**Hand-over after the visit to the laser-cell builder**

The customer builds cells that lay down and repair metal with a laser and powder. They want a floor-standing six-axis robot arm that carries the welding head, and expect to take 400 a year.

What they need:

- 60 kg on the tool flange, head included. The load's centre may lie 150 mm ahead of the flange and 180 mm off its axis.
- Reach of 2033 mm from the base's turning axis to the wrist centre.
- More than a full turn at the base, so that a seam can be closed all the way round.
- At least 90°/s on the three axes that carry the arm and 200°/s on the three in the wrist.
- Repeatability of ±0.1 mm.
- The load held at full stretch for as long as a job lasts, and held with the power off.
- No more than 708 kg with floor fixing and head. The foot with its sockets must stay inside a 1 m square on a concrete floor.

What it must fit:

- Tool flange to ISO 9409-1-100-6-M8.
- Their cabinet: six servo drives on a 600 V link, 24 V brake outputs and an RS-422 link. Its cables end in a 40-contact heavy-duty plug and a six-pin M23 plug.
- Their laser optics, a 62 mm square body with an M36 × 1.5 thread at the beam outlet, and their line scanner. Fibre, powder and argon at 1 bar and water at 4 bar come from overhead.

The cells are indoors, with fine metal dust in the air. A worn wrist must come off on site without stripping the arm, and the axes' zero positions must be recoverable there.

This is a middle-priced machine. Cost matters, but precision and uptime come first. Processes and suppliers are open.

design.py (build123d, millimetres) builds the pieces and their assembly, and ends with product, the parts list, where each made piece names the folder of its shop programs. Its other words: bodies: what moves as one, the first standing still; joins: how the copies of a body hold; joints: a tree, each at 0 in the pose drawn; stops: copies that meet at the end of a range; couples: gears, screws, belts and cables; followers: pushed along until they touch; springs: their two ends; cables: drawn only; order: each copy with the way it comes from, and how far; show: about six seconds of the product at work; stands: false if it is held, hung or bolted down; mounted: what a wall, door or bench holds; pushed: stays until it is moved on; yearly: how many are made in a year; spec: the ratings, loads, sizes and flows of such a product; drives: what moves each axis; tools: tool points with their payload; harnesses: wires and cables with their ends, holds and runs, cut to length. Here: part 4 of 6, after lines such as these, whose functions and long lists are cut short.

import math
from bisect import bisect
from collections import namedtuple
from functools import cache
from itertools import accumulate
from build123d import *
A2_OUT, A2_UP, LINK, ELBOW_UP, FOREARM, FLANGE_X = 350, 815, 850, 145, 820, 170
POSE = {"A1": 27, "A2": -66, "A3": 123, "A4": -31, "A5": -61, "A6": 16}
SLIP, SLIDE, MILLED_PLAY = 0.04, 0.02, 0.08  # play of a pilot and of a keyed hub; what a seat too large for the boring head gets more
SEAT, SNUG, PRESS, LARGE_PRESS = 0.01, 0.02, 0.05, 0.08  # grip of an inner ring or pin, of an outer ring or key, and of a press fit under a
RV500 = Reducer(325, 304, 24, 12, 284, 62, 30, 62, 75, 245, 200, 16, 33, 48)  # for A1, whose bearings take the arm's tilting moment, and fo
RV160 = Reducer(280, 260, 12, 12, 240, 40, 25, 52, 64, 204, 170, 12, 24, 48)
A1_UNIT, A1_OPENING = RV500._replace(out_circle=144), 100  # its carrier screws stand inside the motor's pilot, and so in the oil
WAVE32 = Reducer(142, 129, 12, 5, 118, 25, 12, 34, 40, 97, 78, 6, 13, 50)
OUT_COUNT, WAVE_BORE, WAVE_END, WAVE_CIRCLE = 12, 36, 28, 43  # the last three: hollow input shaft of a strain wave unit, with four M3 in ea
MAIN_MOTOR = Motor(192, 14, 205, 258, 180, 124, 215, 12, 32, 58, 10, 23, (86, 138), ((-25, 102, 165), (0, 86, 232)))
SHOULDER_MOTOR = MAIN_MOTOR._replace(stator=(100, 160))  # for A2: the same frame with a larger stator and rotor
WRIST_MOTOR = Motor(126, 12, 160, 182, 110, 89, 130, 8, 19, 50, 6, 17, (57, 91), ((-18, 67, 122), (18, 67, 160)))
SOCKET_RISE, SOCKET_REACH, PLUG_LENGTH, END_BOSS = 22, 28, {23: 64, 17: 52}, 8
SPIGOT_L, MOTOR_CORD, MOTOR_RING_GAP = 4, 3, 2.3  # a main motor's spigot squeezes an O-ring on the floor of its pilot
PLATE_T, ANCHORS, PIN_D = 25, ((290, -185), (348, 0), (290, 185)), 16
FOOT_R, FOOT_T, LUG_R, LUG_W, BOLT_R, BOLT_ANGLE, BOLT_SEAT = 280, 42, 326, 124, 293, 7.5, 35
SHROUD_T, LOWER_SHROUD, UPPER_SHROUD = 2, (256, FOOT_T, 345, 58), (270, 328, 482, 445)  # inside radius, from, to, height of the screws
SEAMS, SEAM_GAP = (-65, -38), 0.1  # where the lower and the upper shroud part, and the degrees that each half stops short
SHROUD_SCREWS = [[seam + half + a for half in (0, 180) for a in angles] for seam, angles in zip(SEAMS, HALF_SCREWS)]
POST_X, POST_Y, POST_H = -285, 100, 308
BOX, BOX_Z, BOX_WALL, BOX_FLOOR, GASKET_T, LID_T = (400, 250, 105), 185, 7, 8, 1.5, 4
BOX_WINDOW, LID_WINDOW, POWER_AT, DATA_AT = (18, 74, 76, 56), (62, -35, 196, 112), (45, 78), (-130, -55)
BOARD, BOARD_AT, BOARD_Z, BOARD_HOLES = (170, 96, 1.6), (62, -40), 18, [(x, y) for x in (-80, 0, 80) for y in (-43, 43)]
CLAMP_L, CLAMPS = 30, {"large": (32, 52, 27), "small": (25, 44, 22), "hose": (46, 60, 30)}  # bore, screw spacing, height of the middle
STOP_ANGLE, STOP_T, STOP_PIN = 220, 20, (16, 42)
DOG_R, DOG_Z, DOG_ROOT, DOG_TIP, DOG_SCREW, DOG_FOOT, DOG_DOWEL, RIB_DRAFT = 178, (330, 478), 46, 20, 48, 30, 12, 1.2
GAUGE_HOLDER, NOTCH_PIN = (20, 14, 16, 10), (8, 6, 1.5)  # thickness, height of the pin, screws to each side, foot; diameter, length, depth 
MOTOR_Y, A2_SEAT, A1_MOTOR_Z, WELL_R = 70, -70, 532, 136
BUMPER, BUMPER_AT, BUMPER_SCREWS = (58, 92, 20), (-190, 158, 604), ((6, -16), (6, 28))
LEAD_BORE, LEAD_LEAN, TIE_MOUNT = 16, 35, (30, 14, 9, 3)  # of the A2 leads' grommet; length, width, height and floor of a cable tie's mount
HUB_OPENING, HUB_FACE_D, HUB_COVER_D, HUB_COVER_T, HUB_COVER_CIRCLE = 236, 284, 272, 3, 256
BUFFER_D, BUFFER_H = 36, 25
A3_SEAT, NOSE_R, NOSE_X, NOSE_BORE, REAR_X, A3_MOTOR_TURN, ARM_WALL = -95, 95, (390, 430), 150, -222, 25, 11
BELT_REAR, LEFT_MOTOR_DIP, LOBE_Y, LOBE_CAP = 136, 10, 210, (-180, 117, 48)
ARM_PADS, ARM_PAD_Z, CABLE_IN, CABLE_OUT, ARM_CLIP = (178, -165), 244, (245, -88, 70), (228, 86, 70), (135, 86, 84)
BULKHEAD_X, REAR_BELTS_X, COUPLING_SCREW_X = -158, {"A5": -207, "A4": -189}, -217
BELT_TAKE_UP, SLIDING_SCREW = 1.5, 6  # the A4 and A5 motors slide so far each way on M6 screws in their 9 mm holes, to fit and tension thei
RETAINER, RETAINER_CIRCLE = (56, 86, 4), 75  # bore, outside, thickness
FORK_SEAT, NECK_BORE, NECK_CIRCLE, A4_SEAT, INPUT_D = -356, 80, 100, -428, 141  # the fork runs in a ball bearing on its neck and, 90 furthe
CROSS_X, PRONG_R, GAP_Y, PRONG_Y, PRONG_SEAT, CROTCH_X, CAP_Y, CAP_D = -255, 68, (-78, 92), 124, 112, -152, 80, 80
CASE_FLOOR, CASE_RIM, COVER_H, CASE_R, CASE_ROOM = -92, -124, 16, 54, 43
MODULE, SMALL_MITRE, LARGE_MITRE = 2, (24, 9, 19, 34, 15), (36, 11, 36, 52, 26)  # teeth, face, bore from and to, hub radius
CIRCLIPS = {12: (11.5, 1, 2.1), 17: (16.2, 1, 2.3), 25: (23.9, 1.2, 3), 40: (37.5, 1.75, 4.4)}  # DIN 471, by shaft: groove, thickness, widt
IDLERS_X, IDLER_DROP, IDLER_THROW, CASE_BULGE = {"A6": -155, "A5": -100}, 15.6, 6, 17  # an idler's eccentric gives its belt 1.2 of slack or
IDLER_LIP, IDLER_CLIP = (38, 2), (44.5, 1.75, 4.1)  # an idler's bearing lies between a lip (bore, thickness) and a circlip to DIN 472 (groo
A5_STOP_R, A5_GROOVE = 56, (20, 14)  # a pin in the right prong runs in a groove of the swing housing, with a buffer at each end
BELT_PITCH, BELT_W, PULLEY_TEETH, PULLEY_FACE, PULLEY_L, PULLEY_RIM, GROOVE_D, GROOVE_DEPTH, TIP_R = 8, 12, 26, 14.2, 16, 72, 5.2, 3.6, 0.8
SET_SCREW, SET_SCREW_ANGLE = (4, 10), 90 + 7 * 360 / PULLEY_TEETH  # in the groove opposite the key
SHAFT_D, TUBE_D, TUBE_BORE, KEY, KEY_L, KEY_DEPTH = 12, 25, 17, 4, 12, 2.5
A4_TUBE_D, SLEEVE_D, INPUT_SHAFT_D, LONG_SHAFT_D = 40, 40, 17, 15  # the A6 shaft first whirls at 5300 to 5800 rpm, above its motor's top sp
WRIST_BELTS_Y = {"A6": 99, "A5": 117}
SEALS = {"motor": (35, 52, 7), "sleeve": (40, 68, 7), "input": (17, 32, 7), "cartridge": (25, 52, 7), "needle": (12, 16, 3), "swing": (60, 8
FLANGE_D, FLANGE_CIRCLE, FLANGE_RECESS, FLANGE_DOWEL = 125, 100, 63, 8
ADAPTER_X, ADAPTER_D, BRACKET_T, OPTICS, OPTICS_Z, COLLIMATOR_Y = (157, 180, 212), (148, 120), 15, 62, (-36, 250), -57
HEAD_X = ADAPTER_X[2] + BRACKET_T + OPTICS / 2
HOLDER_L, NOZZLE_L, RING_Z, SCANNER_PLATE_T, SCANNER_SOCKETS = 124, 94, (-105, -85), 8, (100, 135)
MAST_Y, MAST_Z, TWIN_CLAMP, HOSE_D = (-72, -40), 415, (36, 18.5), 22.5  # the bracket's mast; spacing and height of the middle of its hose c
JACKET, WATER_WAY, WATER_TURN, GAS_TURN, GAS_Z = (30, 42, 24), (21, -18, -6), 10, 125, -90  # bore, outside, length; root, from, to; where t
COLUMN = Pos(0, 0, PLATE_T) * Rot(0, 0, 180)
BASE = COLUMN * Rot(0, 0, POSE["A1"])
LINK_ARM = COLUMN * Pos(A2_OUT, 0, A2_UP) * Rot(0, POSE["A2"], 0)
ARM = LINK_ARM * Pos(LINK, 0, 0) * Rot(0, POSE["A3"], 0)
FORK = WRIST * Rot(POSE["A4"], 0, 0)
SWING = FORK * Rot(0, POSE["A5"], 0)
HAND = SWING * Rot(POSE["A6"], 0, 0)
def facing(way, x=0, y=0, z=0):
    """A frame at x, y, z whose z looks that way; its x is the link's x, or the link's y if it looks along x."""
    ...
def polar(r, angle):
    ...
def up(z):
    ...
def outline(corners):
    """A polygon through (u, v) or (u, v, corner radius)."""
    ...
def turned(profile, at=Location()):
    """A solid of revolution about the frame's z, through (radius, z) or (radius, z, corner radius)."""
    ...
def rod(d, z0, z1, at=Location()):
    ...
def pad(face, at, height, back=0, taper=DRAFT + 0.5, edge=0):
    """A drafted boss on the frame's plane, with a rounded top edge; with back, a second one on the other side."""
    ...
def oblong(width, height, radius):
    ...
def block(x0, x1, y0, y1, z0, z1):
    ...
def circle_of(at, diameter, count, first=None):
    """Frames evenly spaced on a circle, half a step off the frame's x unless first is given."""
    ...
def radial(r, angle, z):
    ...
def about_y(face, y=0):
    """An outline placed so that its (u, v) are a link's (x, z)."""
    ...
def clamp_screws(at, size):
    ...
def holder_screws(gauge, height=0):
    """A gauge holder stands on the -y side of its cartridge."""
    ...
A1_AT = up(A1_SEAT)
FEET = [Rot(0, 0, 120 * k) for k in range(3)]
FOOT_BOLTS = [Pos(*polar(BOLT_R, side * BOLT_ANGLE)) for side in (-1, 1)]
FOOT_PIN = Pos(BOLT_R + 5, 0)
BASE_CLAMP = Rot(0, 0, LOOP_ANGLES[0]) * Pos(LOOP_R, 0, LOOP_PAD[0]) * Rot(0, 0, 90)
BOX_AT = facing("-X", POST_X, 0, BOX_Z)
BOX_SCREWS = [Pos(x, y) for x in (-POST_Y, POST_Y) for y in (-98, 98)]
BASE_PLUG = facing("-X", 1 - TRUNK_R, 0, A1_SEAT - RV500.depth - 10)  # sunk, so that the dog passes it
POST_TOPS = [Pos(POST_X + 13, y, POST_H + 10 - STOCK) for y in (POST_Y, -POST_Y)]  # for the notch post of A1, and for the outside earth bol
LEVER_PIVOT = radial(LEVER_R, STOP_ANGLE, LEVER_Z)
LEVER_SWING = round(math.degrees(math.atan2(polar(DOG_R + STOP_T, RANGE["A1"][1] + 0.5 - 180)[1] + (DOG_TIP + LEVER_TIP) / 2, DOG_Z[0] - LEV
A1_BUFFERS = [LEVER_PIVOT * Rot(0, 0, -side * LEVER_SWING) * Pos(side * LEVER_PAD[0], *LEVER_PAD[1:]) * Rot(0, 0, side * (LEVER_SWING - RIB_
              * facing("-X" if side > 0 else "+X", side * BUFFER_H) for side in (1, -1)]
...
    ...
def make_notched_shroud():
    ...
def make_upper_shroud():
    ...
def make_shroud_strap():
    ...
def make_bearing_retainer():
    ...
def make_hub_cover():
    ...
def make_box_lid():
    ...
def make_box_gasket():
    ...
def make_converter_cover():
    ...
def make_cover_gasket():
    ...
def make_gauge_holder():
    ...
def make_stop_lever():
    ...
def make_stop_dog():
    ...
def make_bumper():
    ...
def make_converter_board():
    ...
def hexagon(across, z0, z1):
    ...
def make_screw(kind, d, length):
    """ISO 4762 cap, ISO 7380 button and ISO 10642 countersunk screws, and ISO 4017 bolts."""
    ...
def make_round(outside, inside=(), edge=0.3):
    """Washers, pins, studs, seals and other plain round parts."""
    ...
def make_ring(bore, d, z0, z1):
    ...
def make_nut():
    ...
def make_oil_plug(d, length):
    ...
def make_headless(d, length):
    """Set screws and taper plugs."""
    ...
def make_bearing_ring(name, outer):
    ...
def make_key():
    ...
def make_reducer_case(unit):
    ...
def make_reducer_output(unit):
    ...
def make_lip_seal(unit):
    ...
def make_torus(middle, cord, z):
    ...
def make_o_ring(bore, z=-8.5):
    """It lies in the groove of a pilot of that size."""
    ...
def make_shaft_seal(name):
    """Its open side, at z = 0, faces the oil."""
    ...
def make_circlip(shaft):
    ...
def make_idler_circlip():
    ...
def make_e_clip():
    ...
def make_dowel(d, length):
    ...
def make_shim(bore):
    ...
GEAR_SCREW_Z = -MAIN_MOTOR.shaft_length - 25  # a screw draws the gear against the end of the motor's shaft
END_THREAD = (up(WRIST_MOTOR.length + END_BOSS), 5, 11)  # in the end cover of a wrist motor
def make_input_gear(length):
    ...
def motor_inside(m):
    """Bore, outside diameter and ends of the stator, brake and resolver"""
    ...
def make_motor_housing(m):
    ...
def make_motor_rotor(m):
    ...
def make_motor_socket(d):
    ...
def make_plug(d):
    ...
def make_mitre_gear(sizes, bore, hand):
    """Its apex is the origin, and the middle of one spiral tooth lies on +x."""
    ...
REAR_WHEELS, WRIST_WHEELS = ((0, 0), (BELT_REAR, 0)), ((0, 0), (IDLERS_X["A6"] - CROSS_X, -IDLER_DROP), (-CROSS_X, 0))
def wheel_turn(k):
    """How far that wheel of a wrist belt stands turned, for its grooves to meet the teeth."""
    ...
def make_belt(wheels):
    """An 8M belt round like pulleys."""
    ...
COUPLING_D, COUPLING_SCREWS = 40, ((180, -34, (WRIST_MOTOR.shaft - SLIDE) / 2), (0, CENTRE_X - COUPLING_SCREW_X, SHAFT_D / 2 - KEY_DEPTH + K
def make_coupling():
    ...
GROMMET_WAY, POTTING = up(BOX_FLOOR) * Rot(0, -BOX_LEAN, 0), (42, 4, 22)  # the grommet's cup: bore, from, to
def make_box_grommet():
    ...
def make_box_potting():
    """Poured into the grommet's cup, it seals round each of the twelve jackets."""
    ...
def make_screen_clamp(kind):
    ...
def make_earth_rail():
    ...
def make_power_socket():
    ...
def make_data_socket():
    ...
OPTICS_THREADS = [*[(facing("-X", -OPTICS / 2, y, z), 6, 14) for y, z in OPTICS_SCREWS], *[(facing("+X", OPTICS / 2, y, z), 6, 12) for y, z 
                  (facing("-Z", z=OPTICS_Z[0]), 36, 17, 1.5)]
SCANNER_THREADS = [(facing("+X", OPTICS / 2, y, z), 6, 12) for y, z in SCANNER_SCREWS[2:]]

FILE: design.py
def make_optics():
    with BuildPart() as optics:
        extrude(up(OPTICS_Z[0]) * oblong(OPTICS, OPTICS, 6), amount=OPTICS_Z[1] - OPTICS_Z[0])
        extrude(Pos(0, COLLIMATOR_Y + 6, 42) * oblong(OPTICS, OPTICS + 8, 5), amount=142)
        add([rod(d, -depth, 0, at) for at, d, depth, *_ in OPTICS_THREADS], mode=Mode.SUBTRACT)
        add(rod(24, OPTICS_Z[0], 20), mode=Mode.SUBTRACT)
        add([*[rod(6, -9, 1, facing("-X", -OPTICS / 2, *p)) for p in OPTICS_DOWELS], *[rod(4, -9, 1, facing("+X", OPTICS / 2, *p)) for p in SCANNER_DOWELS[:2]]], mode=Mode.SUBTRACT)
    return optics.part


def make_optics_electronics():
    with BuildPart() as case:
        add(pad(oblong(94, 122, 10), facing("+Y", -8, OPTICS / 2, 197), 48, taper=1, edge=3))
        add([rod(5, 46, 49, facing("+Y", -8 + x, OPTICS / 2, 197 + z)) for x in (-20, 20) for z in (-54, -22, 30, 54)], mode=Mode.SUBTRACT)
        extrude(facing("+Y", -8, OPTICS / 2 + 40, 197) * (oblong(98, 126, 12) - oblong(91, 119, 8.5)), amount=0.8, mode=Mode.SUBTRACT)  # seam of its lid
    return case.part


def make_collimator():
    with BuildPart() as collimator:
        add(turned(stepped([(50, 184, 262), (44, 262, 330), (36, 330, 400), (26, 400, 430), (18, 430, 482)], edge=1.5)))
        extrude(up(184) * oblong(OPTICS - 2, 52, 4), amount=32)
        for at in (Pos(x, y, 216) for x in (-24, 24) for y in (-20, 20)):  # sunk screws of its foot
            add([turned([(3.5, -2), (4.2, -2), (4.2, 1), (3.5, 1)], at), at * hexagon(3, -2.5, 1)], mode=Mode.SUBTRACT)
    return collimator.part


def make_optics_panel(width, height, y, thick):
    with BuildPart() as panel:
        add(pad(oblong(width, height, width / 9), facing("+Y", -10, y, 93), thick, taper=1))
    return panel.part


def make_optics_sensor():
    with BuildPart() as sensor:
        extrude(Pos(22, -112, -6) * oblong(44, 52, 4), amount=92)
        add(rod(14, 86, 112, Pos(30, -122)))
    return sensor.part


def make_scanner():
    side = outline([(-5, -124), (160, -124, 5), (160, -232, 8), (118, -232, 4), (114, -192, 16), (-5, -176, 5)])
    with BuildPart() as scanner:
        extrude(about_y(side, -36), amount=80)
        add(block(5, OPTICS / 2, -84, -36, -125, -100))
        extrude(about_y(outline([(48, -180), (130, -180), (130, -226, 4), (70, -226, 12)]), -48), amount=56)
        add([rod(16, -125, -104, Pos(x, -62)) for x in SCANNER_SOCKETS])
        add([rod(22, 0, 16, facing("+X", 159, y, -146)) for y in (-58, -96)])
        add([rod(d, -depth, 0, at) for at, d, depth in SCANNER_THREADS], mode=Mode.SUBTRACT)
        add([rod(4, -9, 0, facing("+X", OPTICS / 2, *p)) for p in SCANNER_DOWELS[2:]], mode=Mode.SUBTRACT)
        heads = [facing("+Y", x, -36, z) for x, z in ((150, -134), (82, -134), (122, -170), (140, -220))]  # sunk screws of the side cover
        add([solid for at in heads for solid in (turned([(2.8, -1.5), (3.5, -1.5), (3.5, 1), (2.8, 1)], at), at * hexagon(2.5, -2, 1))], mode=Mode.SUBTRACT)
        add(block(152, 161, -100, -52, -226, -204), mode=Mode.SUBTRACT)  # window of the line laser
    return scanner.part


# ======== Where the copies stand ========
def on(body_name, *places):
    return [(body_name, FRAMES[body_name] * place) for place in places]


HERE, OVER, AROUND = Location(), Rot(180, 0, 0), Rot(0, 0, 180)
FRAMES = {"base": BASE, "column": COLUMN, "link arm": LINK_ARM, "forearm": ARM, "fork": FORK, "swing": SWING, "hand": HAND,
          "A1 rotor": COLUMN, "A2 rotor": COLUMN, "A3 rotor": ARM, "A4 rotor": ARM, "A5 rotor": ARM, "A6 rotor": ARM, "A4 tube": ARM, "A5 tube": ARM,
          "A5 cross shaft": FORK, "A5 wrist shaft": FORK, "A6 cross shaft": FORK, "A6 wrist shaft": FORK, "A6 pinion": SWING, "A5 idler": FORK, "A6 idler": FORK,
          "stop lever": BASE * LEVER_PIVOT * Rot(0, 0, -LEVER_SWING)}
GAUGES = {"A1": ("column", COLUMN_GAUGE), "A2": ("column", SHOULDER_GAUGE), "A3": ("forearm", ELBOW_GAUGE), "A4": ("forearm", NOSE_GAUGE), "A5": ("fork", FORK_GAUGE),
          "A6": ("swing", GUARD_AT * GUARD_GAUGE)}
HELD_GAUGES = [GAUGES[axis] for axis in ("A2", "A3", "A5")]
FRAMES.update({f"{axis} gauge pin": FRAMES[owner] * at for axis, (owner, at) in GAUGES.items()})
MAIN_AXES, WRIST_AXES = ("A1", "A2", "A3"), ("A4", "A5", "A6")
MOTOR_KINDS = {"Main": ("A1", "A3"), "Shoulder": ("A2",), "Wrist": WRIST_AXES}
MOTOR_OF = {axis: (kind, k) for kind, axes in MOTOR_KINDS.items() for k, axis in enumerate(axes, 1)}
MOTORS = {axis: at * Rot(0, 0, 90 if axis == "A1" else 180) for axis, at in {"A1": A1_MOTOR, "A2": A2_MOTOR, "A3": A3_MOTOR, **REAR_MOTORS}.items()}
SOCKET_TURNS = {"A1": (90, 180), "A2": (0, 0), "A3": (180, 180), "A4": (90, 90), "A5": (90, 90), "A6": (195, 195)}
TIE_MOUNTS = on("forearm", LOBE_TIE, MOTORS["A5"] * END_THREAD[0] * Rot(0, 0, 90)) + on("hand", *[facing("+X", ADAPTER_X[2]) * at for at in HEAD_TIES])
MOUTH, CLAMP_MOUTH = facing("+X", SOCKET_REACH, 0, SOCKET_RISE), facing("-X", -CLAMP_L / 2, 0, CLAMPS["large"][2])
ANCHOR_AT = [foot * Pos(*p) for foot in FEET for p in ANCHORS]
BOLT_AT = [foot * p * up(BOLT_SEAT) for foot in FEET for p in FOOT_BOLTS]
LOWER_HALVES, UPPER_HALVES = ([Rot(0, 0, seam + half) for half in (0, 180)] for seam in SEAMS)
LID_TOP = BOX_AT * up(BOX[2] + GASKET_T + LID_T)
LID_STUD = LID_TOP * facing("-Z", *LID_EARTH, -LID_T)
EARTH_SEATS = [BOX_AT * PARTITION_AT * p * up(PARTITION_T + 3) for p in PARTITION_HOLES[:2]]
SHAFT_LINE = facing("+X", 0, 0, ELBOW_UP)
A5_LINE, A6_LINE = SHAFT_LINE * Rot(0, 0, 180 - LEFT_MOTOR_DIP), SHAFT_LINE * AROUND
REAR_BELTS = {"A4": SHAFT_LINE * Rot(0, 0, -90) * up(REAR_BELTS_X["A4"]), "A5": A5_LINE * AROUND * up(REAR_BELTS_X["A5"])}
MOTOR_PULLEYS = {axis: at * Pos(BELT_REAR, 0, PULLEY_L) * OVER for axis, at in REAR_BELTS.items()}
ROTORS = {**MOTORS, **{axis: at * up(REAR_BELTS_X[axis] + PULLEY_L - REAR_X) for axis, at in MOTOR_PULLEYS.items()}}
MITRE_LINE = Pos(CROSS, 0, ELBOW_UP) * Rot(POSE["A4"], 0, 0) * facing("-X")
CROSSES = [facing("-Y", CROSS_X), facing("-Y")]
CARTRIDGE_BEARINGS = [up(z - CASE_FLOOR) for z in CARTRIDGE_RINGS]
BELT_TURNS = {"A6": [wheel_turn(k) for k in (0, 2, 1)], "A5": [-wheel_turn(k) for k in (2, 0, 1)]}  # of the cross shaft, the wrist shaft and the idler
SMALL_MITRES = (on("A6 rotor", MITRE_LINE) + on("A6 pinion", facing("+X")) + on("A6 cross shaft", CROSSES[0] * Rot(0, 0, 180 / SMALL_MITRE[0]))
                + on("A6 wrist shaft", Rot(0, POSE["A5"], 0) * CROSSES[1] * Rot(0, 0, 180 / SMALL_MITRE[0])))
POST_NOTCH = POST_TOPS[0] * up(NOTCH_POST_L) * Rot(0, 0, math.degrees(math.atan2(-POST_TOPS[0].position.X, POST_Y)))
FLANGE_AT, BEAM = facing("+X", FLANGE_X), Pos(HEAD_X, 0)
HOLDER_AT, NOZZLE_AT = BEAM * up(OPTICS_Z[0]) * Rot(0, 0, GAS_TURN), BEAM * up(OPTICS_Z[0] - HOLDER_L)
JACKET_AT = NOZZLE_AT * Rot(0, 0, WATER_TURN)
TWIN_AT = facing("-X", ADAPTER_X[2], 0, MAST_Z) * Rot(0, 0, -90)


def on_motors(axes, *places):
    return [p for axis in axes for p in on("column" if axis in ("A1", "A2") else "forearm", *[MOTORS[axis] * place for place in places])]


def both(axis, *places):
    """On that axis's cross shaft, and on its shaft through the wrist centre."""
    return [p for kind, at, turn in zip(("cross", "wrist"), (CROSSES[0] * AROUND, CROSSES[1]), BELT_TURNS[axis])
            for p in on(f"{axis} {kind} shaft", *[at * Rot(0, 0, turn) * place for place in places])]


def wrist_pulleys(axis):
    return [both(axis, up(WRIST_BELTS_Y[axis]))[0], both(axis, up(WRIST_BELTS_Y[axis] + PULLEY_L) * OVER)[1]]


KEYED_PULLEYS = {"motor": [p for axis, at in MOTOR_PULLEYS.items() for p in on(f"{axis} rotor", at)],
                 "tube": on("A5 tube", A5_LINE * up(REAR_BELTS_X["A5"])) + wrist_pulleys("A6"), "shaft": wrist_pulleys("A5")}
IDLERS = [p for axis, at in IDLER_SEATS.items() for p in on(f"{axis} idler", at * up(IDLER_Z) * Rot(0, 0, BELT_TURNS[axis][2]))]


def sockets(axis):
    return [facing("+Y", *p) * Rot(0, 0, turn) for p, turn in zip((MAIN_MOTOR if axis in MAIN_AXES else WRIST_MOTOR).sockets, SOCKET_TURNS[axis])]


def large_motors(kind):
    """The parts of the motors of that kind, on the main axes."""
    axes = MOTOR_KINDS[kind]
    return {**{f"{kind} motor {part}": on_motors(axes, HERE) for part in ("housing", "stator", "brake", "resolver")}, f"{kind} motor seal": on_motors(axes, up(-4)),
            f"{kind} motor rotor": [p for a in axes for p in on(f"{a} rotor", MOTORS[a])], f"{kind} motor socket": [p for a in axes for p in on_motors([a], *sockets(a))]}


def case_screws(at, unit):
    return circle_of(at * up(unit.flange), unit.circle, unit.count)


def clamp_heads(size, *clamps):
    return [p for at in clamps for p in clamp_screws(at * up(2 * CLAMPS[size][2]), size)]


def key_at(shaft):
    return Pos(KEYS[shaft][0] / 2 - KEY_DEPTH, 0, KEYS[shaft][1])


PLACES = {
    "Floor plate": on("base", *[foot * up(-PLATE_T) for foot in FEET]),
    "Anchor": on("base", *[p * up(62 - PLATE_T) for p in ANCHOR_AT]),
    "Washer": on("base", *ANCHOR_AT, *BOLT_AT),
    "Anchor nut": on("base", *[p * up(3) for p in ANCHOR_AT]),
    "Locating pin": on("base", *[foot * FOOT_PIN * up(-PLATE_T) for foot in FEET[:2]]),
    "Base": on("base", HERE),
    "Base bolt": on("base", *[p * up(3) for p in BOLT_AT]),
    "Earth bolt washer": on("base", POST_TOPS[1]),
    "Earth bolt": on("base", POST_TOPS[1] * up(1.5)),
    "Stop lever": on("stop lever", HERE),
    "Stop pin": on("base", LEVER_PIVOT * up(STOP_T + 0.5)) + on("fork", A5_STOP_AT),
    "Stop dog": on("column", DOG_SEAT * Rot(90, 0, 0) * up(-STOP_T / 2)),
    "Dog dowel": on("column", DOG_SEAT * up(-15)),
    "Dog screw": on("column", *[DOG_SEAT * Pos(x, 0, DOG_FOOT) for x in (-DOG_SCREW, DOG_SCREW)]),
    "Lower shroud": on("base", LOWER_HALVES[0]),
    "Notched shroud": on("base", LOWER_HALVES[1]),
    "Shroud strap": on("base", *LOWER_HALVES),
    "Strap screw": on("base", *[half * f.at * up(SHROUD_T) for half in LOWER_HALVES for f in STRAP_FEATURES]),
    "Upper shroud": on("column", *UPPER_HALVES),
    "Lower shroud screw": on("base", *[radial(LOWER_SHROUD[0] + SHROUD_T, a, LOWER_SHROUD[3]) for a in SHROUD_SCREWS[0]]),
    "Upper shroud screw": on("column", *[radial(UPPER_SHROUD[0] + SHROUD_T, a, UPPER_SHROUD[3]) for a in SHROUD_SCREWS[1]]),
    "Connector box": on("base", BOX_AT),
    "Box grommet": on("base", BOX_AT * Pos(*BOX_WINDOW[:2])),
    "Box potting": on("base", BOX_AT * Pos(*BOX_WINDOW[:2]) * GROMMET_WAY),
    "Box screw": on("base", *[BOX_AT * p * up(BOX_FLOOR) for p in BOX_SCREWS]),
    "Partition": on("base", BOX_AT * PARTITION_AT),
    "Partition screw": on("base", *[BOX_AT * PARTITION_AT * p * up(PARTITION_T) for p in PARTITION_HOLES[2:]]),
    "Motor screen clamp": on("base", BOX_AT * SCREEN_CLAMPS["motor"].at),
    "Motor screen screw": on("base", *[BOX_AT * p * up(2 * SCREEN_CLAMPS["motor"].middle) for p in SCREEN_SCREWS["motor"]]),
    "Resolver screen clamp": on("base", BOX_AT * SCREEN_CLAMPS["resolver"].at),
    "Resolver screen screw": on("base", *[BOX_AT * p * up(2 * SCREEN_CLAMPS["resolver"].middle) for p in SCREEN_SCREWS["resolver"]]),
    "Earth rail": on("base", BOX_AT * RAIL_AT),
    "Earth lock washer": on("base", *EARTH_SEATS, LID_STUD),
    "Earth screw": on("base", *[p * up(1) for p in EARTH_SEATS]),
    "Lid earth screw": on("base", LID_STUD * up(1)),
    "Converter board": on("base", BOX_AT * Pos(*BOARD_AT, BOARD_Z)),
    "Board screw": on("base", *[BOX_AT * p * up(BOARD[2]) for p in BOARD_SCREWS]),
    "Box gasket": on("base", BOX_AT * up(BOX[2])),
    "Box lid": on("base", LID_TOP * up(-LID_T)),
    "Lid screw": on("base", *[LID_TOP * p for p in LID_SCREWS]),
    "Cover gasket": on("base", LID_TOP * Pos(*LID_WINDOW[:2])),
    "Converter cover": on("base", LID_TOP * Pos(*LID_WINDOW[:2], GASKET_T)),
    "Converter cover screw": on("base", *[LID_TOP * Pos(*LID_WINDOW[:2], GASKET_T + HUB_COVER_T) * p for p in LID_COVER_SCREWS]),
    "Motor socket": on("base", LID_TOP * Pos(*POWER_AT)),
    "Motor socket screw": on("base", *[LID_TOP * Pos(*POWER_AT, 4) * p for p in POWER_SCREWS]),
    "Data socket": on("base", LID_TOP * Pos(*DATA_AT)),
    "Data socket screw": on("base", *[LID_TOP * Pos(*DATA_AT, 3) * p for p in DATA_SCREWS]),
    "Column": on("column", HERE),
    "Bumper": on("column", BUMPER_ON),
    "Bumper screw": on("column", *[BUMPER_ON * Pos(*p, 12) for p in BUMPER_SCREWS]),
    "Link arm": on("link arm", HERE),
    "Hub cover": on("link arm", *HUB_COVERS),
    "Hub cover screw": on("link arm", *[p for at in HUB_COVERS for p in circle_of(at * up(HUB_COVER_T), HUB_COVER_CIRCLE, 6)]),
    "Forearm": on("forearm", HERE),
    "Buffer": on("column", *A2_BUFFERS) + on("forearm", *A3_BUFFERS) + on("base", *A1_BUFFERS),
    "Wrist buffer": on("swing", *[STOP_GROOVE.at * Pos(*polar(A5_STOP_R, side * STOP_GROOVE.half), -A5_GROOVE[1]) for side in (-1, 1)]),
    "Oil plug": on("base", BASE_PLUG) + on("column", *COLUMN_PLUGS) + on("forearm", ARM_PLUG),
    "Small plug": on("fork", *FORK_PLUGS) + on("swing", SWING_PLUG) + on("forearm", *A3_PLUGS),
    "Filler plug": on("column", A1_FILLER) + on("fork", CROTCH_PLUG),
    "Gauge cartridge": [p for owner, at in GAUGES.values() for p in on(owner, at)],
    "Gauge cap": [p for owner, at in GAUGES.values() for p in on(owner, at)],
    "Gauge spring": [p for owner, at in GAUGES.values() for p in on(owner, at * up(SPRING_Z))],
    "Gauge pin": [p for axis in list(GAUGES)[:-1] for p in on(f"{axis} gauge pin", HERE)],
    "Short gauge pin": on("A6 gauge pin", HERE),
    "Gauge clip": [p for axis in GAUGES for p in on(f"{axis} gauge pin", up(CLIP_Z[0]))],
    "Gauge holder": [p for owner, at in HELD_GAUGES for p in on(owner, at * up(-GAUGE_HOLDER[0]))],
    "Gauge holder screw": [p for owner, at in HELD_GAUGES for p in on(owner, *holder_screws(at, GAUGE_HOLDER[3]))],
    "Notch post": on("base", POST_TOPS[0]),
    "Notch pin": (on("base", POST_NOTCH) + on("link arm", *LINK_NOTCHES) + on("fork", INPUT_AT * INPUT_NOTCH) + on("swing", SWING_NOTCH)
                  + on("hand", facing("+X", A6_OUT) * FLANGE_NOTCH)),
    "A1 reducer case": on("base", A1_AT),
    "A1 reducer output": on("column", A1_AT * Rot(0, 0, 180 / OUT_COUNT)),
    "A1 input gear": on("A1 rotor", MOTORS["A1"]),
    "A2 reducer case": on("column", A2_AT),
    "A2 reducer output": on("link arm", facing("-Y", y=A2_SEAT)),
    "A2 input gear": on("A2 rotor", MOTORS["A2"]),
    "A3 reducer case": on("forearm", A3_AT),
    "A3 reducer output": on("link arm", Pos(LINK, 0) * A3_AT),
    "A3 input gear": on("A3 rotor", MOTORS["A3"]),
    "Gear screw": [p for a in MAIN_AXES for p in on(f"{a} rotor", MOTORS[a] * up(GEAR_SCREW_Z) * OVER)],
    "Main lip seal": on("base", A1_AT) + on("column", A2_AT),
    "Main O-ring": on("base", A1_AT) + on("column", A2_AT),
    "Elbow lip seal": on("forearm", A3_AT),
    "Elbow O-ring": on("forearm", A3_AT),
    "Motor O-ring": on_motors(MAIN_AXES, up(-SPIGOT_L)),

    "Main case screw": on("base", *case_screws(A1_AT, RV500)) + on("column", *case_screws(A2_AT, RV500)) + on("forearm", *case_screws(A3_AT, RV160)),
    "Main carrier screw": on("column", *A1_OUT_SCREWS) + on("link arm", *HUB_SCREWS[0]),
    "Elbow carrier screw": on("link arm", *HUB_SCREWS[1]),
    **large_motors("Main"),
    **large_motors("Shoulder"),
    "Main motor plug": [p for a in MAIN_AXES for p in on_motors([a], *[s * MOUTH for s in sockets(a)])],
    "Main motor screw": on_motors(MAIN_AXES, *circle_of(up(MAIN_MOTOR.flange), MAIN_MOTOR.circle, 4)),
    "Wrist motor housing": on_motors(WRIST_AXES, HERE),
    "Wrist motor stator": on_motors(WRIST_AXES, HERE),
    "Wrist motor brake": on_motors(WRIST_AXES, HERE),
    "Wrist motor resolver": on_motors(WRIST_AXES, HERE),
    "Wrist motor rotor": [p for a in WRIST_AXES for p in on(f"{a} rotor", ROTORS[a])],
    "Wrist motor socket": [p for a in WRIST_AXES for p in on_motors([a], *sockets(a))],
    "Wrist motor plug": [p for a in WRIST_AXES for p in on_motors([a], *[s * MOUTH for s in sockets(a)])],
    "Wrist motor screw": on_motors(["A6"], *circle_of(up(WRIST_MOTOR.flange), WRIST_MOTOR.circle, 4)),
    "Belt motor washer": on_motors(REAR_BELTS, *circle_of(up(WRIST_MOTOR.flange), WRIST_MOTOR.circle, 4)),
    "Belt motor screw": on_motors(REAR_BELTS, *circle_of(up(WRIST_MOTOR.flange + 3), WRIST_MOTOR.circle, 4)),
    "Motor pulley": KEYED_PULLEYS["motor"],
    "Hub pulley": on("A4 tube", REAR_BELTS["A4"]),
    "Tube pulley": KEYED_PULLEYS["tube"],
    "Shaft pulley": KEYED_PULLEYS["shaft"],
    "Idler pulley": IDLERS,
    "Idler bearing outer": [(owner, at * up(IDLER_LIP[1])) for owner, at in IDLERS],
    "Idler bearing inner": on("fork", *[at * up(IDLER_RING) for at in IDLER_SEATS.values()]),
    "Idler circlip": [(owner, at * up(IDLER_GROOVE[1])) for owner, at in IDLERS],
    "Eccentric": on("fork", *IDLER_SEATS.values()),
    "Eccentric screw": on("fork", *[at * Pos(IDLER_THROW, 0, ECCENTRIC_L) for at in IDLER_SEATS.values()]),
    "Set screw": ([(owner, at * radial((PULLEY_BORES[kind] - SLIDE) / 2 + SET_SCREW[1], SET_SCREW_ANGLE, PULLEY_L / 2)) for kind, rows in KEYED_PULLEYS.items() for owner, at in rows]
                  + on("A6 rotor", *[MOTORS["A6"] * radial(r + SET_SCREW[1], angle, z) for angle, z, r in COUPLING_SCREWS])),
    "Rear belt": on("forearm", *[at * up(PULLEY_L / 2) for at in REAR_BELTS.values()]),
    "Wrist belt": on("fork", *[at * up(y + PULLEY_L / 2) * Rot(0, turn, 0) for at, y, turn in zip(CROSSES, WRIST_BELTS_Y.values(), (0, 180))]),
    "Coupling": on("A6 rotor", MOTORS["A6"]),
    "A4 tube": on("A4 tube", SHAFT_LINE),
    "A5 tube": on("A5 tube", A5_LINE),
    "A6 shaft": on("A6 rotor", A6_LINE),
    "Input housing": on("fork", INPUT_AT),
    "Neck screw": on("fork", *[INPUT_AT * p for p in NECK_SCREWS]),
    "Input sleeve": on("A5 tube", MITRE_LINE),
    "Spline bush": on("A5 tube", A5_LINE * up(CROSS) * OVER),
    "Input shaft": on("A6 rotor", A6_LINE * up(CROSS) * OVER),
    "Cross shaft": both("A5", HERE),
    "Hollow shaft": both("A6", HERE),
    "Key": on("A5 tube", A5_LINE * key_at("A5 tube")) + on("A6 rotor", A6_LINE * key_at("A6 shaft")) + both("A6", key_at("Hollow shaft")) + both("A5", key_at("Cross shaft")),
    "Large tube mitre": on("A5 tube", MITRE_LINE),
    "Large shaft mitre": on("A5 cross shaft", facing("+Y", CROSS_X) * Rot(0, 0, 180 / LARGE_MITRE[0])),
    "Small shaft mitre": SMALL_MITRES[:2],
    "Small mitre": SMALL_MITRES[2:],
    "Small shim": [(owner, at * up(SMALL_MITRE[3])) for owner, at in SMALL_MITRES],
    "Sleeve shim": on("A5 tube", MITRE_LINE * up(LARGE_MITRE[3])),
    "Cross shaft shim": on("A5 cross shaft", facing("+Y", CROSS_X, LARGE_MITRE[3])),
    "Sleeve circlip": on("A5 tube", MITRE_LINE * up(CLIPS["Input sleeve"][1])),
    "Input circlip": on("A6 rotor", MITRE_LINE * up(CLIPS["Input shaft"][1])),
    "Hollow shaft circlip": both("A6", up(CLIPS["Hollow shaft"][1])),
    "Cross shaft circlip": both("A5", up(CROSS_CLIP - CIRCLIPS[SHAFT_D][1])),
    "Sleeve seal": on("fork", INPUT_AT * up(SLEEVE_END - 10)),
    "Input seal": on("A5 tube", MITRE_LINE * up(INPUT_SEAL)),
    "Cartridge seal": on("fork", *[at * up(CARTRIDGE_SEAL) for at in CARTRIDGES]),
    "Needle seal": both("A6", up(HOLLOW_END - SEALS["needle"][2])),
    "Swing seal": on("swing", SWING_BEARING * up(-SEALS["swing"][2])),
    "Pinion shaft": on("A6 pinion", facing("+X")),
    "Input hub": on("A5 wrist shaft", facing("+Y")),
    "Wave screw": on("A6 pinion", *[facing("+X") * f.at for f in PINION_FEATURES]) + on("A5 wrist shaft", *[facing("+Y") * f.at for f in INPUT_HUB_FEATURES]),
    "A4 tube bearing outer": on("forearm", SHAFT_LINE * up(BULKHEAD_X)),
    "A4 tube bearing inner": on("A4 tube", SHAFT_LINE * up(BULKHEAD_X)),
    "Bearing retainer": on("forearm", facing("-X", BULKHEAD_X, 0, ELBOW_UP)),
    "Retainer screw": on("forearm", *[p * up(RETAINER[2]) for p in RETAINER_SCREWS]),
    "A5 tube bearing outer": on("A4 tube", REAR_BELTS["A4"] * up(HUB_LIP)),
    "A5 tube bearing inner": on("A5 tube", REAR_BELTS["A4"] * up(HUB_LIP)),
    "Neck bearing outer": on("forearm", facing("+X", FOREARM + FORK_SEAT, 0, ELBOW_UP)),
    "Neck bearing inner": on("fork", facing("+X", FORK_SEAT)),
    "Sleeve bearing outer": on("fork", *[INPUT_AT * up(z) for z in SLEEVE_RINGS]),
    "Sleeve bearing inner": on("A5 tube", *[MITRE_LINE * up(z) for z in SLEEVE_RINGS]),
    "Input bearing outer": on("A5 tube", *[MITRE_LINE * up(z) for z in INPUT_RINGS]),
    "Input bearing inner": on("A6 rotor", *[MITRE_LINE * up(z) for z in INPUT_RINGS]),
    "Cartridge bearing outer": on("fork", *[at * p for at in CROSSES for p in CARTRIDGE_BEARINGS]),
    "Cartridge bearing inner": both("A6", *CARTRIDGE_BEARINGS),
    "Cap bearing outer": on("fork", CROSSES[0] * up(CROSS_CLIP)),
    "Cap bearing inner": on("A5 cross shaft", CROSSES[0] * up(CROSS_CLIP)),
    "Swing bearing outer": on("swing", SWING_BEARING * up(-SEALS["swing"][2]) * OVER),
    "Swing bearing inner": on("fork", SWING_BEARING * up(-SEALS["swing"][2]) * OVER),
    "Needle bearing": both("A6", up(NEEDLE_END)),
    "Cartridge": on("fork", *CARTRIDGES),
    "Cartridge screw": on("fork", *[at * p for at in CARTRIDGES for p in CARTRIDGE_SCREWS]),
    "Wrist housing": on("forearm", NOSE),
    "Wrist bolt": on("forearm", *[NOSE * p for p in WRIST_BOLTS]),
    "Fork": on("fork", HERE),
    "Belt cover": on("fork", COVER_AT),
    "Belt cover screw": on("fork", *[COVER_AT * p * up(8) for p in COVER_SCREWS]),
    "Gear cap": on("fork", CAP_AT),
    "Cap O-ring": on("fork", CAP_AT),
    "Cap screw": on("fork", *CAP_SCREWS),
    "Pilot plug": on("fork", PRONG_AT),
    "Plug O-ring": on("fork", PRONG_AT),
    "Notch plate": on("fork", NOTCH_AT),
    "Notch plate screw": on("fork", *[NOTCH_AT * p * up(NOTCH_PLATE[2]) for p in NOTCH_SCREWS]),
    "Swing housing": on("swing", HERE),
    "Wrist reducer case": on("fork", A4_CASE) + on("swing", A5_AT),
    "Wrist reducer output": on("forearm", Pos(FOREARM, 0, ELBOW_UP) * A4_AT) + on("fork", A5_AT),
    "A4 wave generator": on("A4 tube", Pos(FOREARM, 0, ELBOW_UP) * A4_AT),
    "Wave generator": on("A5 wrist shaft", A5_AT),
    "A6 reducer case": on("swing", A6_AT),
    "A6 reducer output": on("hand", A6_AT),
    "A6 wave generator": on("A6 pinion", A6_AT),
    "Wrist lip seal": on("fork", A4_CASE) + on("swing", A5_AT, A6_AT),
    "Wrist O-ring": on("fork", A4_CASE) + on("swing", A5_AT, A6_AT),
    "Wrist case screw": on("fork", *case_screws(A4_CASE, WAVE32)) + on("swing", *case_screws(A5_AT, WAVE32), *case_screws(A6_AT, WAVE32)),
    "Wrist output screw": on("forearm", *[NOSE * p for p in A4_OUT_SCREWS]) + on("hand", *[facing("+X", A6_OUT) * p for p in FLANGE_SCREWS]),
    "Prong screw": on("fork", *circle_of(PRONG_AT * up(PLUG_FLANGE), WAVE32.out_circle, OUT_COUNT)),
    "Flange guard": on("swing", GUARD_AT),
    "Guard screw": on("swing", *[GUARD_AT * at for at in GUARD_SCREWS]),
    "Tool flange": on("hand", facing("+X", A6_OUT)),
    "Flange dowel": on("hand", FLANGE_AT * Pos(0, FLANGE_CIRCLE / 2, -9)),
    "Head adapter": on("hand", FLANGE_AT),
    "Adapter screw": on("hand", *[FLANGE_AT * p for p in ADAPTER_SCREWS]),
    "Head bracket": on("hand", facing("+X", ADAPTER_X[2])),
    "Bracket dowel": on("hand", *[facing("+X", ADAPTER_X[2] - 8, *p) for p in BRACKET_DOWELS], *[facing("-X", ADAPTER_X[2] + BRACKET_T + 8, *p) for p in OPTICS_DOWELS]),
    "Bracket screw": on("hand", *[facing("+X", ADAPTER_X[2] + 7) * p for p in BRACKET_SCREWS]),
    "Twin clamp": on("hand", TWIN_AT),
    "Twin clamp screw": on("hand", TWIN_AT * up(2 * TWIN_CLAMP[1])),
    "Optics body": on("hand", BEAM),
    "Optics electronics": on("hand", BEAM),
    "Optics bezel": on("hand", BEAM),
    "Optics display": on("hand", BEAM),
    "Optics collimator": on("hand", BEAM * Pos(0, COLLIMATOR_Y)),
    "Optics camera": on("hand", BEAM * Pos(-15, 12)),
    "Optics sensor": on("hand", BEAM),
    "Optics screw": on("hand", *[facing("-X", ADAPTER_X[2], y, z) for y, z in OPTICS_SCREWS]),
    "Nozzle holder": on("hand", HOLDER_AT),
    "Grip ring": on("hand", BEAM * up(OPTICS_Z[0])),
    "Nozzle": on("hand", NOZZLE_AT),
    "Cooling jacket": on("hand", JACKET_AT),
    "Elbow fitting": on("hand", *[at * Rot(0, 0, 90) for at in (*[JACKET_AT * p for p in WATER_PORTS], HOLDER_AT * GAS_INLET)]),
    "Powder fitting": on("hand", *[NOZZLE_AT * at for at in INJECTORS]),
    "Scanner plate": on("hand", BEAM * facing("+X", OPTICS / 2)),
    "Scanner dowel": on("hand", *[BEAM * facing("+X", OPTICS / 2 - 8, *p) for p in SCANNER_DOWELS]),
    "Line scanner": on("hand", BEAM),
    "Scanner screw": on("hand", *[BEAM * facing("+X", OPTICS / 2 + SCANNER_PLATE_T, y, z) for y, z in SCANNER_SCREWS]),
    "Large clamp": on("base", BASE_CLAMP) + on("column", UNDER_CLAMP),
    "Trumpet": on("base", BASE_CLAMP * CLAMP_MOUTH) + on("column", UNDER_CLAMP * CLAMP_MOUTH),
    "Large clamp screw": on("base", *clamp_heads("large", BASE_CLAMP)) + on("column", *clamp_heads("large", UNDER_CLAMP)),
    "Small clamp": on("column", OVER_CLAMP) + on("link arm", *LINK_CLAMP_AT),
    "Small clamp screw": on("column", *clamp_heads("small", OVER_CLAMP)) + on("link arm", *clamp_heads("small", *LINK_CLAMP_AT)),
    "Hose clamp": on("forearm", HOSE_CLAMP),
    "Hose clamp screw": on("forearm", *clamp_heads("hose", HOSE_CLAMP)),
    "Saddle": on("forearm", CLIP_AT),
    "Saddle screw": on("forearm", *clamp_screws(CLIP_AT * up(2), "small")),
    "Tie mount": TIE_MOUNTS,
    "Tie mount screw": [(owner, at * up(TIE_MOUNT[3])) for owner, at in TIE_MOUNTS],
    "Lead grommet": on("column", LEAD_AT),
    "Conduit grip": on("forearm", facing("-Y", *CABLE_IN)),
    "Conduit hood": on("forearm", facing("+Y", *CABLE_OUT) * Rot(0, 0, 8)),
    "Inspection plug": on("forearm", facing("+Y", LOBE_CAP[0], LOBE_Y, LOBE_CAP[1])),
}


def places(name):
    return [place for _, place in PLACES[name]]


if __name__ == "__main__":
    assembly = Compound(children=[
        *[place * make_floor_plate() for place in places("Floor plate")],  # Floor plate
        *[place * make_round(((20, -62, 0),)) for place in places("Anchor")],  # Anchor
        *[place * make_ring(21, 37, 0, 3) for place in places("Washer")],  # Washer
        *[place * make_nut() for place in places("Anchor nut")],  # Anchor nut
        *[place * make_dowel(PIN_D, 45) for place in places("Locating pin")],  # Locating pin
        *[place * make_base() for place in places("Base")],  # Base
        *[place * make_screw("ISO4017", 20, 60) for place in places("Base bolt")],  # Base bolt
        *[place * make_round(((15, 0, 1.5),), ((8.4, 0, 1.5),), 0.1) for place in places("Earth bolt washer")],  # Earth bolt washer
        *[place * make_screw("ISO4017", 8, 12) for place in places("Earth bolt")],  # Earth bolt
        *[place * make_stop_lever() for place in places("Stop lever")],  # Stop lever
        *[place * make_stop_pin() for place in places("Stop pin")],  # Stop pin
        *[place * make_stop_dog() for place in places("Stop dog")],  # Stop dog
        *[place * make_dowel(DOG_DOWEL, 30) for place in places("Dog dowel")],  # Dog dowel
        *[place * make_screw("ISO4762", 12, 50) for place in places("Dog screw")],  # Dog screw
        *[place * make_lower_shroud() for place in places("Lower shroud")],  # Lower shroud
        *[place * make_notched_shroud() for place in places("Notched shroud")],  # Notched shroud
        *[place * make_shroud_strap() for place in places("Shroud strap")],  # Shroud strap
        *[place * make_screw("ISO7380", 4, 6) for place in places("Strap screw")],  # Strap screw
        *[place * make_upper_shroud() for place in places("Upper shroud")],  # Upper shroud
        *[place * make_screw("ISO7380", 6, 10) for place in places("Lower shroud screw")],  # Lower shroud screw
        *[place * make_screw("ISO7380", 6, 10) for place in places("Upper shroud screw")],  # Upper shroud screw
        *[place * make_connector_box() for place in places("Connector box")],  # Connector box
        *[place * make_box_grommet() for place in places("Box grommet")],  # Box grommet
        *[place * make_box_potting() for place in places("Box potting")],  # Box potting
        *[place * make_screw("ISO4762", 8, 20) for place in places("Box screw")],  # Box screw
        *[place * make_partition() for place in places("Partition")],  # Partition
        *[place * make_screw("ISO4762", 5, 12) for place in places("Partition screw")],  # Partition screw
        *[place * make_screen_clamp("motor") for place in places("Motor screen clamp")],  # Motor screen clamp
        *[place * make_screw("ISO4762", 5, 45) for place in places("Motor screen screw")],  # Motor screen screw
        *[place * make_screen_clamp("resolver") for place in places("Resolver screen clamp")],  # Resolver screen clamp
        *[place * make_screw("ISO4762", 5, 35) for place in places("Resolver screen screw")],  # Resolver screen screw
        *[place * make_earth_rail() for place in places("Earth rail")],  # Earth rail
        *[place * make_round(((10, 0, 1),), ((5.3, 0, 1),), 0.1) for place in places("Earth lock washer")],  # Earth lock washer
        *[place * make_screw("ISO4762", 5, 16) for place in places("Earth screw")],  # Earth screw
        *[place * make_screw("ISO4762", 5, 8) for place in places("Lid earth screw")],  # Lid earth screw
        *[place * make_converter_board() for place in places("Converter board")],  # Converter board
        *[place * make_screw("ISO4762", 3, 8) for place in places("Board screw")],  # Board screw
        *[place * make_box_gasket() for place in places("Box gasket")],  # Box gasket
        *[place * make_box_lid() for place in places("Box lid")],  # Box lid
        *[place * make_screw("ISO4762", 5, 16) for place in places("Lid screw")],  # Lid screw
        *[place * make_cover_gasket() for place in places("Cover gasket")],  # Cover gasket
        *[place * make_converter_cover() for place in places("Converter cover")],  # Converter cover
        *[place * make_screw("ISO4762", 4, 10) for place in places("Converter cover screw")],  # Converter cover screw
        *[place * make_power_socket() for place in places("Motor socket")],  # Motor socket
        *[place * make_screw("ISO4762", 4, 8) for place in places("Motor socket screw")],  # Motor socket screw
        *[place * make_data_socket() for place in places("Data socket")],  # Data socket
        *[place * make_screw("ISO4762", 3, 8) for place in places("Data socket screw")],  # Data socket screw
        *[place * make_column() for place in places("Column")],  # Column
        *[place * make_bumper() for place in places("Bumper")],  # Bumper
        *[place * make_screw("ISO4762", 6, 20) for place in places("Bumper screw")],  # Bumper screw
        *[place * make_link_arm() for place in places("Link arm")],  # Link arm
        *[place * make_hub_cover() for place in places("Hub cover")],  # Hub cover
        *[place * make_screw("ISO4762", 5, 10) for place in places("Hub cover screw")],  # Hub cover screw
        *[place * make_forearm() for place in places("Forearm")],  # Forearm
        *[place * make_round(((8, -12, 0), (BUFFER_D, 0, BUFFER_H)), edge=1.5) for place in places("Buffer")],  # Buffer
        *[place * make_round(((A5_GROOVE[0] - 0.1, 0, A5_GROOVE[1] - 1),), edge=1) for place in places("Wrist buffer")],  # Wrist buffer
        *[place * make_oil_plug(16, 12) for place in places("Oil plug")],  # Oil plug
        *[place * make_oil_plug(10, 8) for place in places("Small plug")],  # Small plug
        *[place * make_headless(10, 8) for place in places("Filler plug")],  # Filler plug
        *[place * make_gauge_cartridge() for place in places("Gauge cartridge")],  # Gauge cartridge
        *[place * make_gauge_cap() for place in places("Gauge cap")],  # Gauge cap
        *[place * make_gauge_spring() for place in places("Gauge spring")],  # Gauge spring
        *[place * make_gauge_pin() for place in places("Gauge pin")],  # Gauge pin
        *[place * make_short_gauge_pin() for place in places("Short gauge pin")],  # Short gauge pin
        *[place * make_e_clip() for place in places("Gauge clip")],  # Gauge clip
        *[place * make_gauge_holder() for place in places("Gauge holder")],  # Gauge holder
        *[place * make_screw("ISO4762", 5, 20) for place in places("Gauge holder screw")],  # Gauge holder screw
        *[place * make_notch_post() for place in places("Notch post")],  # Notch post
        *[place * make_notch_pin() for place in places("Notch pin")],  # Notch pin
        *[place * make_reducer_case(RV500) for place in places("A1 reducer case")],  # A1 reducer case
        *[place * make_reducer_output(A1_UNIT) for place in places("A1 reducer output")],  # A1 reducer output
        *[place * make_input_gear(135) for place in places("A1 input gear")],  # A1 input gear
        *[place * make_reducer_case(RV500) for place in places("A2 reducer case")],  # A2 reducer case
        *[place * make_reducer_output(RV500) for place in places("A2 reducer output")],  # A2 reducer output
        *[place * make_input_gear(135) for place in places("A2 input gear")],  # A2 input gear
        *[place * make_reducer_case(RV160) for place in places("A3 reducer case")],  # A3 reducer case
        *[place * make_reducer_output(RV160) for place in places("A3 reducer output")],  # A3 reducer output
        *[place * make_input_gear(165) for place in places("A3 input gear")],  # A3 input gear
        *[place * make_screw("ISO4762", 12, 45) for place in places("Gear screw")],  # Gear screw
        *[place * make_lip_seal(RV500) for place in places("Main lip seal")],  # Main lip seal
        *[place * make_o_ring(RV500.body) for place in places("Main O-ring")],  # Main O-ring
        *[place * make_lip_seal(RV160) for place in places("Elbow lip seal")],  # Elbow lip seal
        *[place * make_o_ring(RV160.body) for place in places("Elbow O-ring")],  # Elbow O-ring

        *[place * make_torus(MAIN_MOTOR.pilot - MOTOR_CORD, MOTOR_CORD, -MOTOR_RING_GAP / 2) for place in places("Motor O-ring")],  # Motor O-ring
        *[place * make_screw("ISO4762", 12, 50) for place in places("Main case screw")],  # Main case screw
        *[place * make_screw("ISO4762", 16, 50) for place in places("Main carrier screw")],  # Main carrier screw
        *[place * make_screw("ISO4762", 12, 45) for place in places("Elbow carrier screw")],  # Elbow carrier screw
        *[place * make_motor_housing(MAIN_MOTOR) for place in places("Main motor housing")],  # Main motor housing
        *[place * make_ring(*motor_inside(MAIN_MOTOR)["stator"]) for place in places("Main motor stator")],  # Main motor stator
        *[place * make_ring(*motor_inside(MAIN_MOTOR)["brake"]) for place in places("Main motor brake")],  # Main motor brake
        *[place * make_ring(*motor_inside(MAIN_MOTOR)["resolver"]) for place in places("Main motor resolver")],  # Main motor resolver
        *[place * make_shaft_seal("motor") for place in places("Main motor seal")],  # Main motor seal
        *[place * make_motor_rotor(MAIN_MOTOR) for place in places("Main motor rotor")],  # Main motor rotor
        *[place * make_motor_socket(23) for place in places("Main motor socket")],  # Main motor socket
        *[place * make_motor_housing(SHOULDER_MOTOR) for place in places("Shoulder motor housing")],  # Shoulder motor housing
        *[place * make_ring(*motor_inside(SHOULDER_MOTOR)["stator"]) for place in places("Shoulder motor stator")],  # Shoulder motor stator
        *[place * make_ring(*motor_inside(SHOULDER_MOTOR)["brake"]) for place in places("Shoulder motor brake")],  # Shoulder motor brake
        *[place * make_ring(*motor_inside(SHOULDER_MOTOR)["resolver"]) for place in places("Shoulder motor resolver")],  # Shoulder motor resolver
        *[place * make_shaft_seal("motor") for place in places("Shoulder motor seal")],  # Shoulder motor seal
        *[place * make_motor_rotor(SHOULDER_MOTOR) for place in places("Shoulder motor rotor")],  # Shoulder motor rotor
        *[place * make_motor_socket(23) for place in places("Shoulder motor socket")],  # Shoulder motor socket
        *[place * make_plug(23) for place in places("Main motor plug")],  # Main motor plug
        *[place * make_screw("ISO4762", 12, 35) for place in places("Main motor screw")],  # Main motor screw
        *[place * make_motor_housing(WRIST_MOTOR) for place in places("Wrist motor housing")],  # Wrist motor housing
        *[place * make_ring(*motor_inside(WRIST_MOTOR)["stator"]) for place in places("Wrist motor stator")],  # Wrist motor stator
        *[place * make_ring(*motor_inside(WRIST_MOTOR)["brake"]) for place in places("Wrist motor brake")],  # Wrist motor brake
        *[place * make_ring(*motor_inside(WRIST_MOTOR)["resolver"]) for place in places("Wrist motor resolver")],  # Wrist motor resolver
        *[place * make_motor_rotor(WRIST_MOTOR) for place in places("Wrist motor rotor")],  # Wrist motor rotor
        *[place * make_motor_socket(17) for place in places("Wrist motor socket")],  # Wrist motor socket
        *[place * make_plug(17) for place in places("Wrist motor plug")],  # Wrist motor plug
        *[place * make_screw("ISO4762", 8, 25) for place in places("Wrist motor screw")],  # Wrist motor screw
        *[place * make_ring(6.4, 17, 0, 3) for place in places("Belt motor washer")],  # Belt motor washer
        *[place * make_screw("ISO4762", SLIDING_SCREW, 30) for place in places("Belt motor screw")],  # Belt motor screw
        *[place * make_motor_pulley() for place in places("Motor pulley")],  # Motor pulley
        *[place * make_hub_pulley() for place in places("Hub pulley")],  # Hub pulley
        *[place * make_tube_pulley() for place in places("Tube pulley")],  # Tube pulley
        *[place * make_shaft_pulley() for place in places("Shaft pulley")],  # Shaft pulley
        *[place * make_idler_pulley() for place in places("Idler pulley")],  # Idler pulley
        *[place * make_bearing_ring("6905", True) for place in places("Idler bearing outer")],  # Idler bearing outer
        *[place * make_bearing_ring("6905", False) for place in places("Idler bearing inner")],  # Idler bearing inner
        *[place * make_idler_circlip() for place in places("Idler circlip")],  # Idler circlip
        *[place * make_eccentric() for place in places("Eccentric")],  # Eccentric
        *[place * make_screw("ISO4762", 6, 30) for place in places("Eccentric screw")],  # Eccentric screw
        *[place * make_headless(*SET_SCREW) for place in places("Set screw")],  # Set screw
        *[place * make_belt(REAR_WHEELS) for place in places("Rear belt")],  # Rear belt
        *[place * make_belt(WRIST_WHEELS) for place in places("Wrist belt")],  # Wrist belt
        *[place * make_coupling() for place in places("Coupling")],  # Coupling
        *[place * make_a4_tube() for place in places("A4 tube")],  # A4 tube
        *[place * make_a5_tube() for place in places("A5 tube")],  # A5 tube
        *[place * make_a6_shaft() for place in places("A6 shaft")],  # A6 shaft
        *[place * make_input_housing() for place in places("Input housing")],  # Input housing
        *[place * make_screw("ISO4762", 8, 50) for place in places("Neck screw")],  # Neck screw
        *[place * make_input_sleeve() for place in places("Input sleeve")],  # Input sleeve
        *[place * make_spline_bush() for place in places("Spline bush")],  # Spline bush
        *[place * make_input_shaft() for place in places("Input shaft")],  # Input shaft
        *[place * make_cross_shaft() for place in places("Cross shaft")],  # Cross shaft
        *[place * make_hollow_shaft() for place in places("Hollow shaft")],  # Hollow shaft
        *[place * make_key() for place in places("Key")],  # Key
        *[place * make_mitre_gear(LARGE_MITRE, SLEEVE_D, 1) for place in places("Large tube mitre")],  # Large tube mitre
        *[place * make_mitre_gear(LARGE_MITRE, SHAFT_D - SNUG, -1) for place in places("Large shaft mitre")],  # Large shaft mitre
        *[place * make_mitre_gear(SMALL_MITRE, 20, 1) for place in places("Small shaft mitre")],  # Small shaft mitre
        *[place * make_mitre_gear(SMALL_MITRE, 20, -1) for place in places("Small mitre")],  # Small mitre
        *[place * make_shim(20) for place in places("Small shim")],  # Small shim
        *[place * make_shim(SLEEVE_D) for place in places("Sleeve shim")],  # Sleeve shim
        *[place * make_shim(SHAFT_D) for place in places("Cross shaft shim")],  # Cross shaft shim
        *[place * make_circlip(SLEEVE_D) for place in places("Sleeve circlip")],  # Sleeve circlip
        *[place * make_circlip(INPUT_SHAFT_D) for place in places("Input circlip")],  # Input circlip
        *[place * make_circlip(TUBE_D) for place in places("Hollow shaft circlip")],  # Hollow shaft circlip
        *[place * make_circlip(SHAFT_D) for place in places("Cross shaft circlip")],  # Cross shaft circlip
        *[place * make_shaft_seal("sleeve") for place in places("Sleeve seal")],  # Sleeve seal
        *[place * make_shaft_seal("input") for place in places("Input seal")],  # Input seal
        *[place * make_shaft_seal("cartridge") for place in places("Cartridge seal")],  # Cartridge seal
        *[place * make_shaft_seal("needle") for place in places("Needle seal")],  # Needle seal
        *[place * make_shaft_seal("swing") for place in places("Swing seal")],  # Swing seal
        *[place * make_pinion_shaft() for place in places("Pinion shaft")],  # Pinion shaft
        *[place * make_input_hub() for place in places("Input hub")],  # Input hub
        *[place * make_screw("ISO4762", 3, 10) for place in places("Wave screw")],  # Wave screw
        *[place * make_bearing_ring("6908", True) for place in places("A4 tube bearing outer")],  # A4 tube bearing outer
        *[place * make_bearing_ring("6908", False) for place in places("A4 tube bearing inner")],  # A4 tube bearing inner
        *[place * make_bearing_retainer() for place in places("Bearing retainer")],  # Bearing retainer
        *[place * make_screw("ISO4762", 4, 12) for place in places("Retainer screw")],  # Retainer screw
        *[place * make_bearing_ring("6805", True) for place in places("A5 tube bearing outer")],  # A5 tube bearing outer
        *[place * make_bearing_ring("6805", False) for place in places("A5 tube bearing inner")],  # A5 tube bearing inner
        *[place * make_bearing_ring("6824", True) for place in places("Neck bearing outer")],  # Neck bearing outer
        *[place * make_bearing_ring("6824", False) for place in places("Neck bearing inner")],  # Neck bearing inner
        *[place * make_bearing_ring("6908", True) for place in places("Sleeve bearing outer")],  # Sleeve bearing outer
        *[place * make_bearing_ring("6908", False) for place in places("Sleeve bearing inner")],  # Sleeve bearing inner
        *[place * make_bearing_ring("6903", True) for place in places("Input bearing outer")],  # Input bearing outer
        *[place * make_bearing_ring("6903", False) for place in places("Input bearing inner")],  # Input bearing inner
        *[place * make_bearing_ring("6005", True) for place in places("Cartridge bearing outer")],  # Cartridge bearing outer
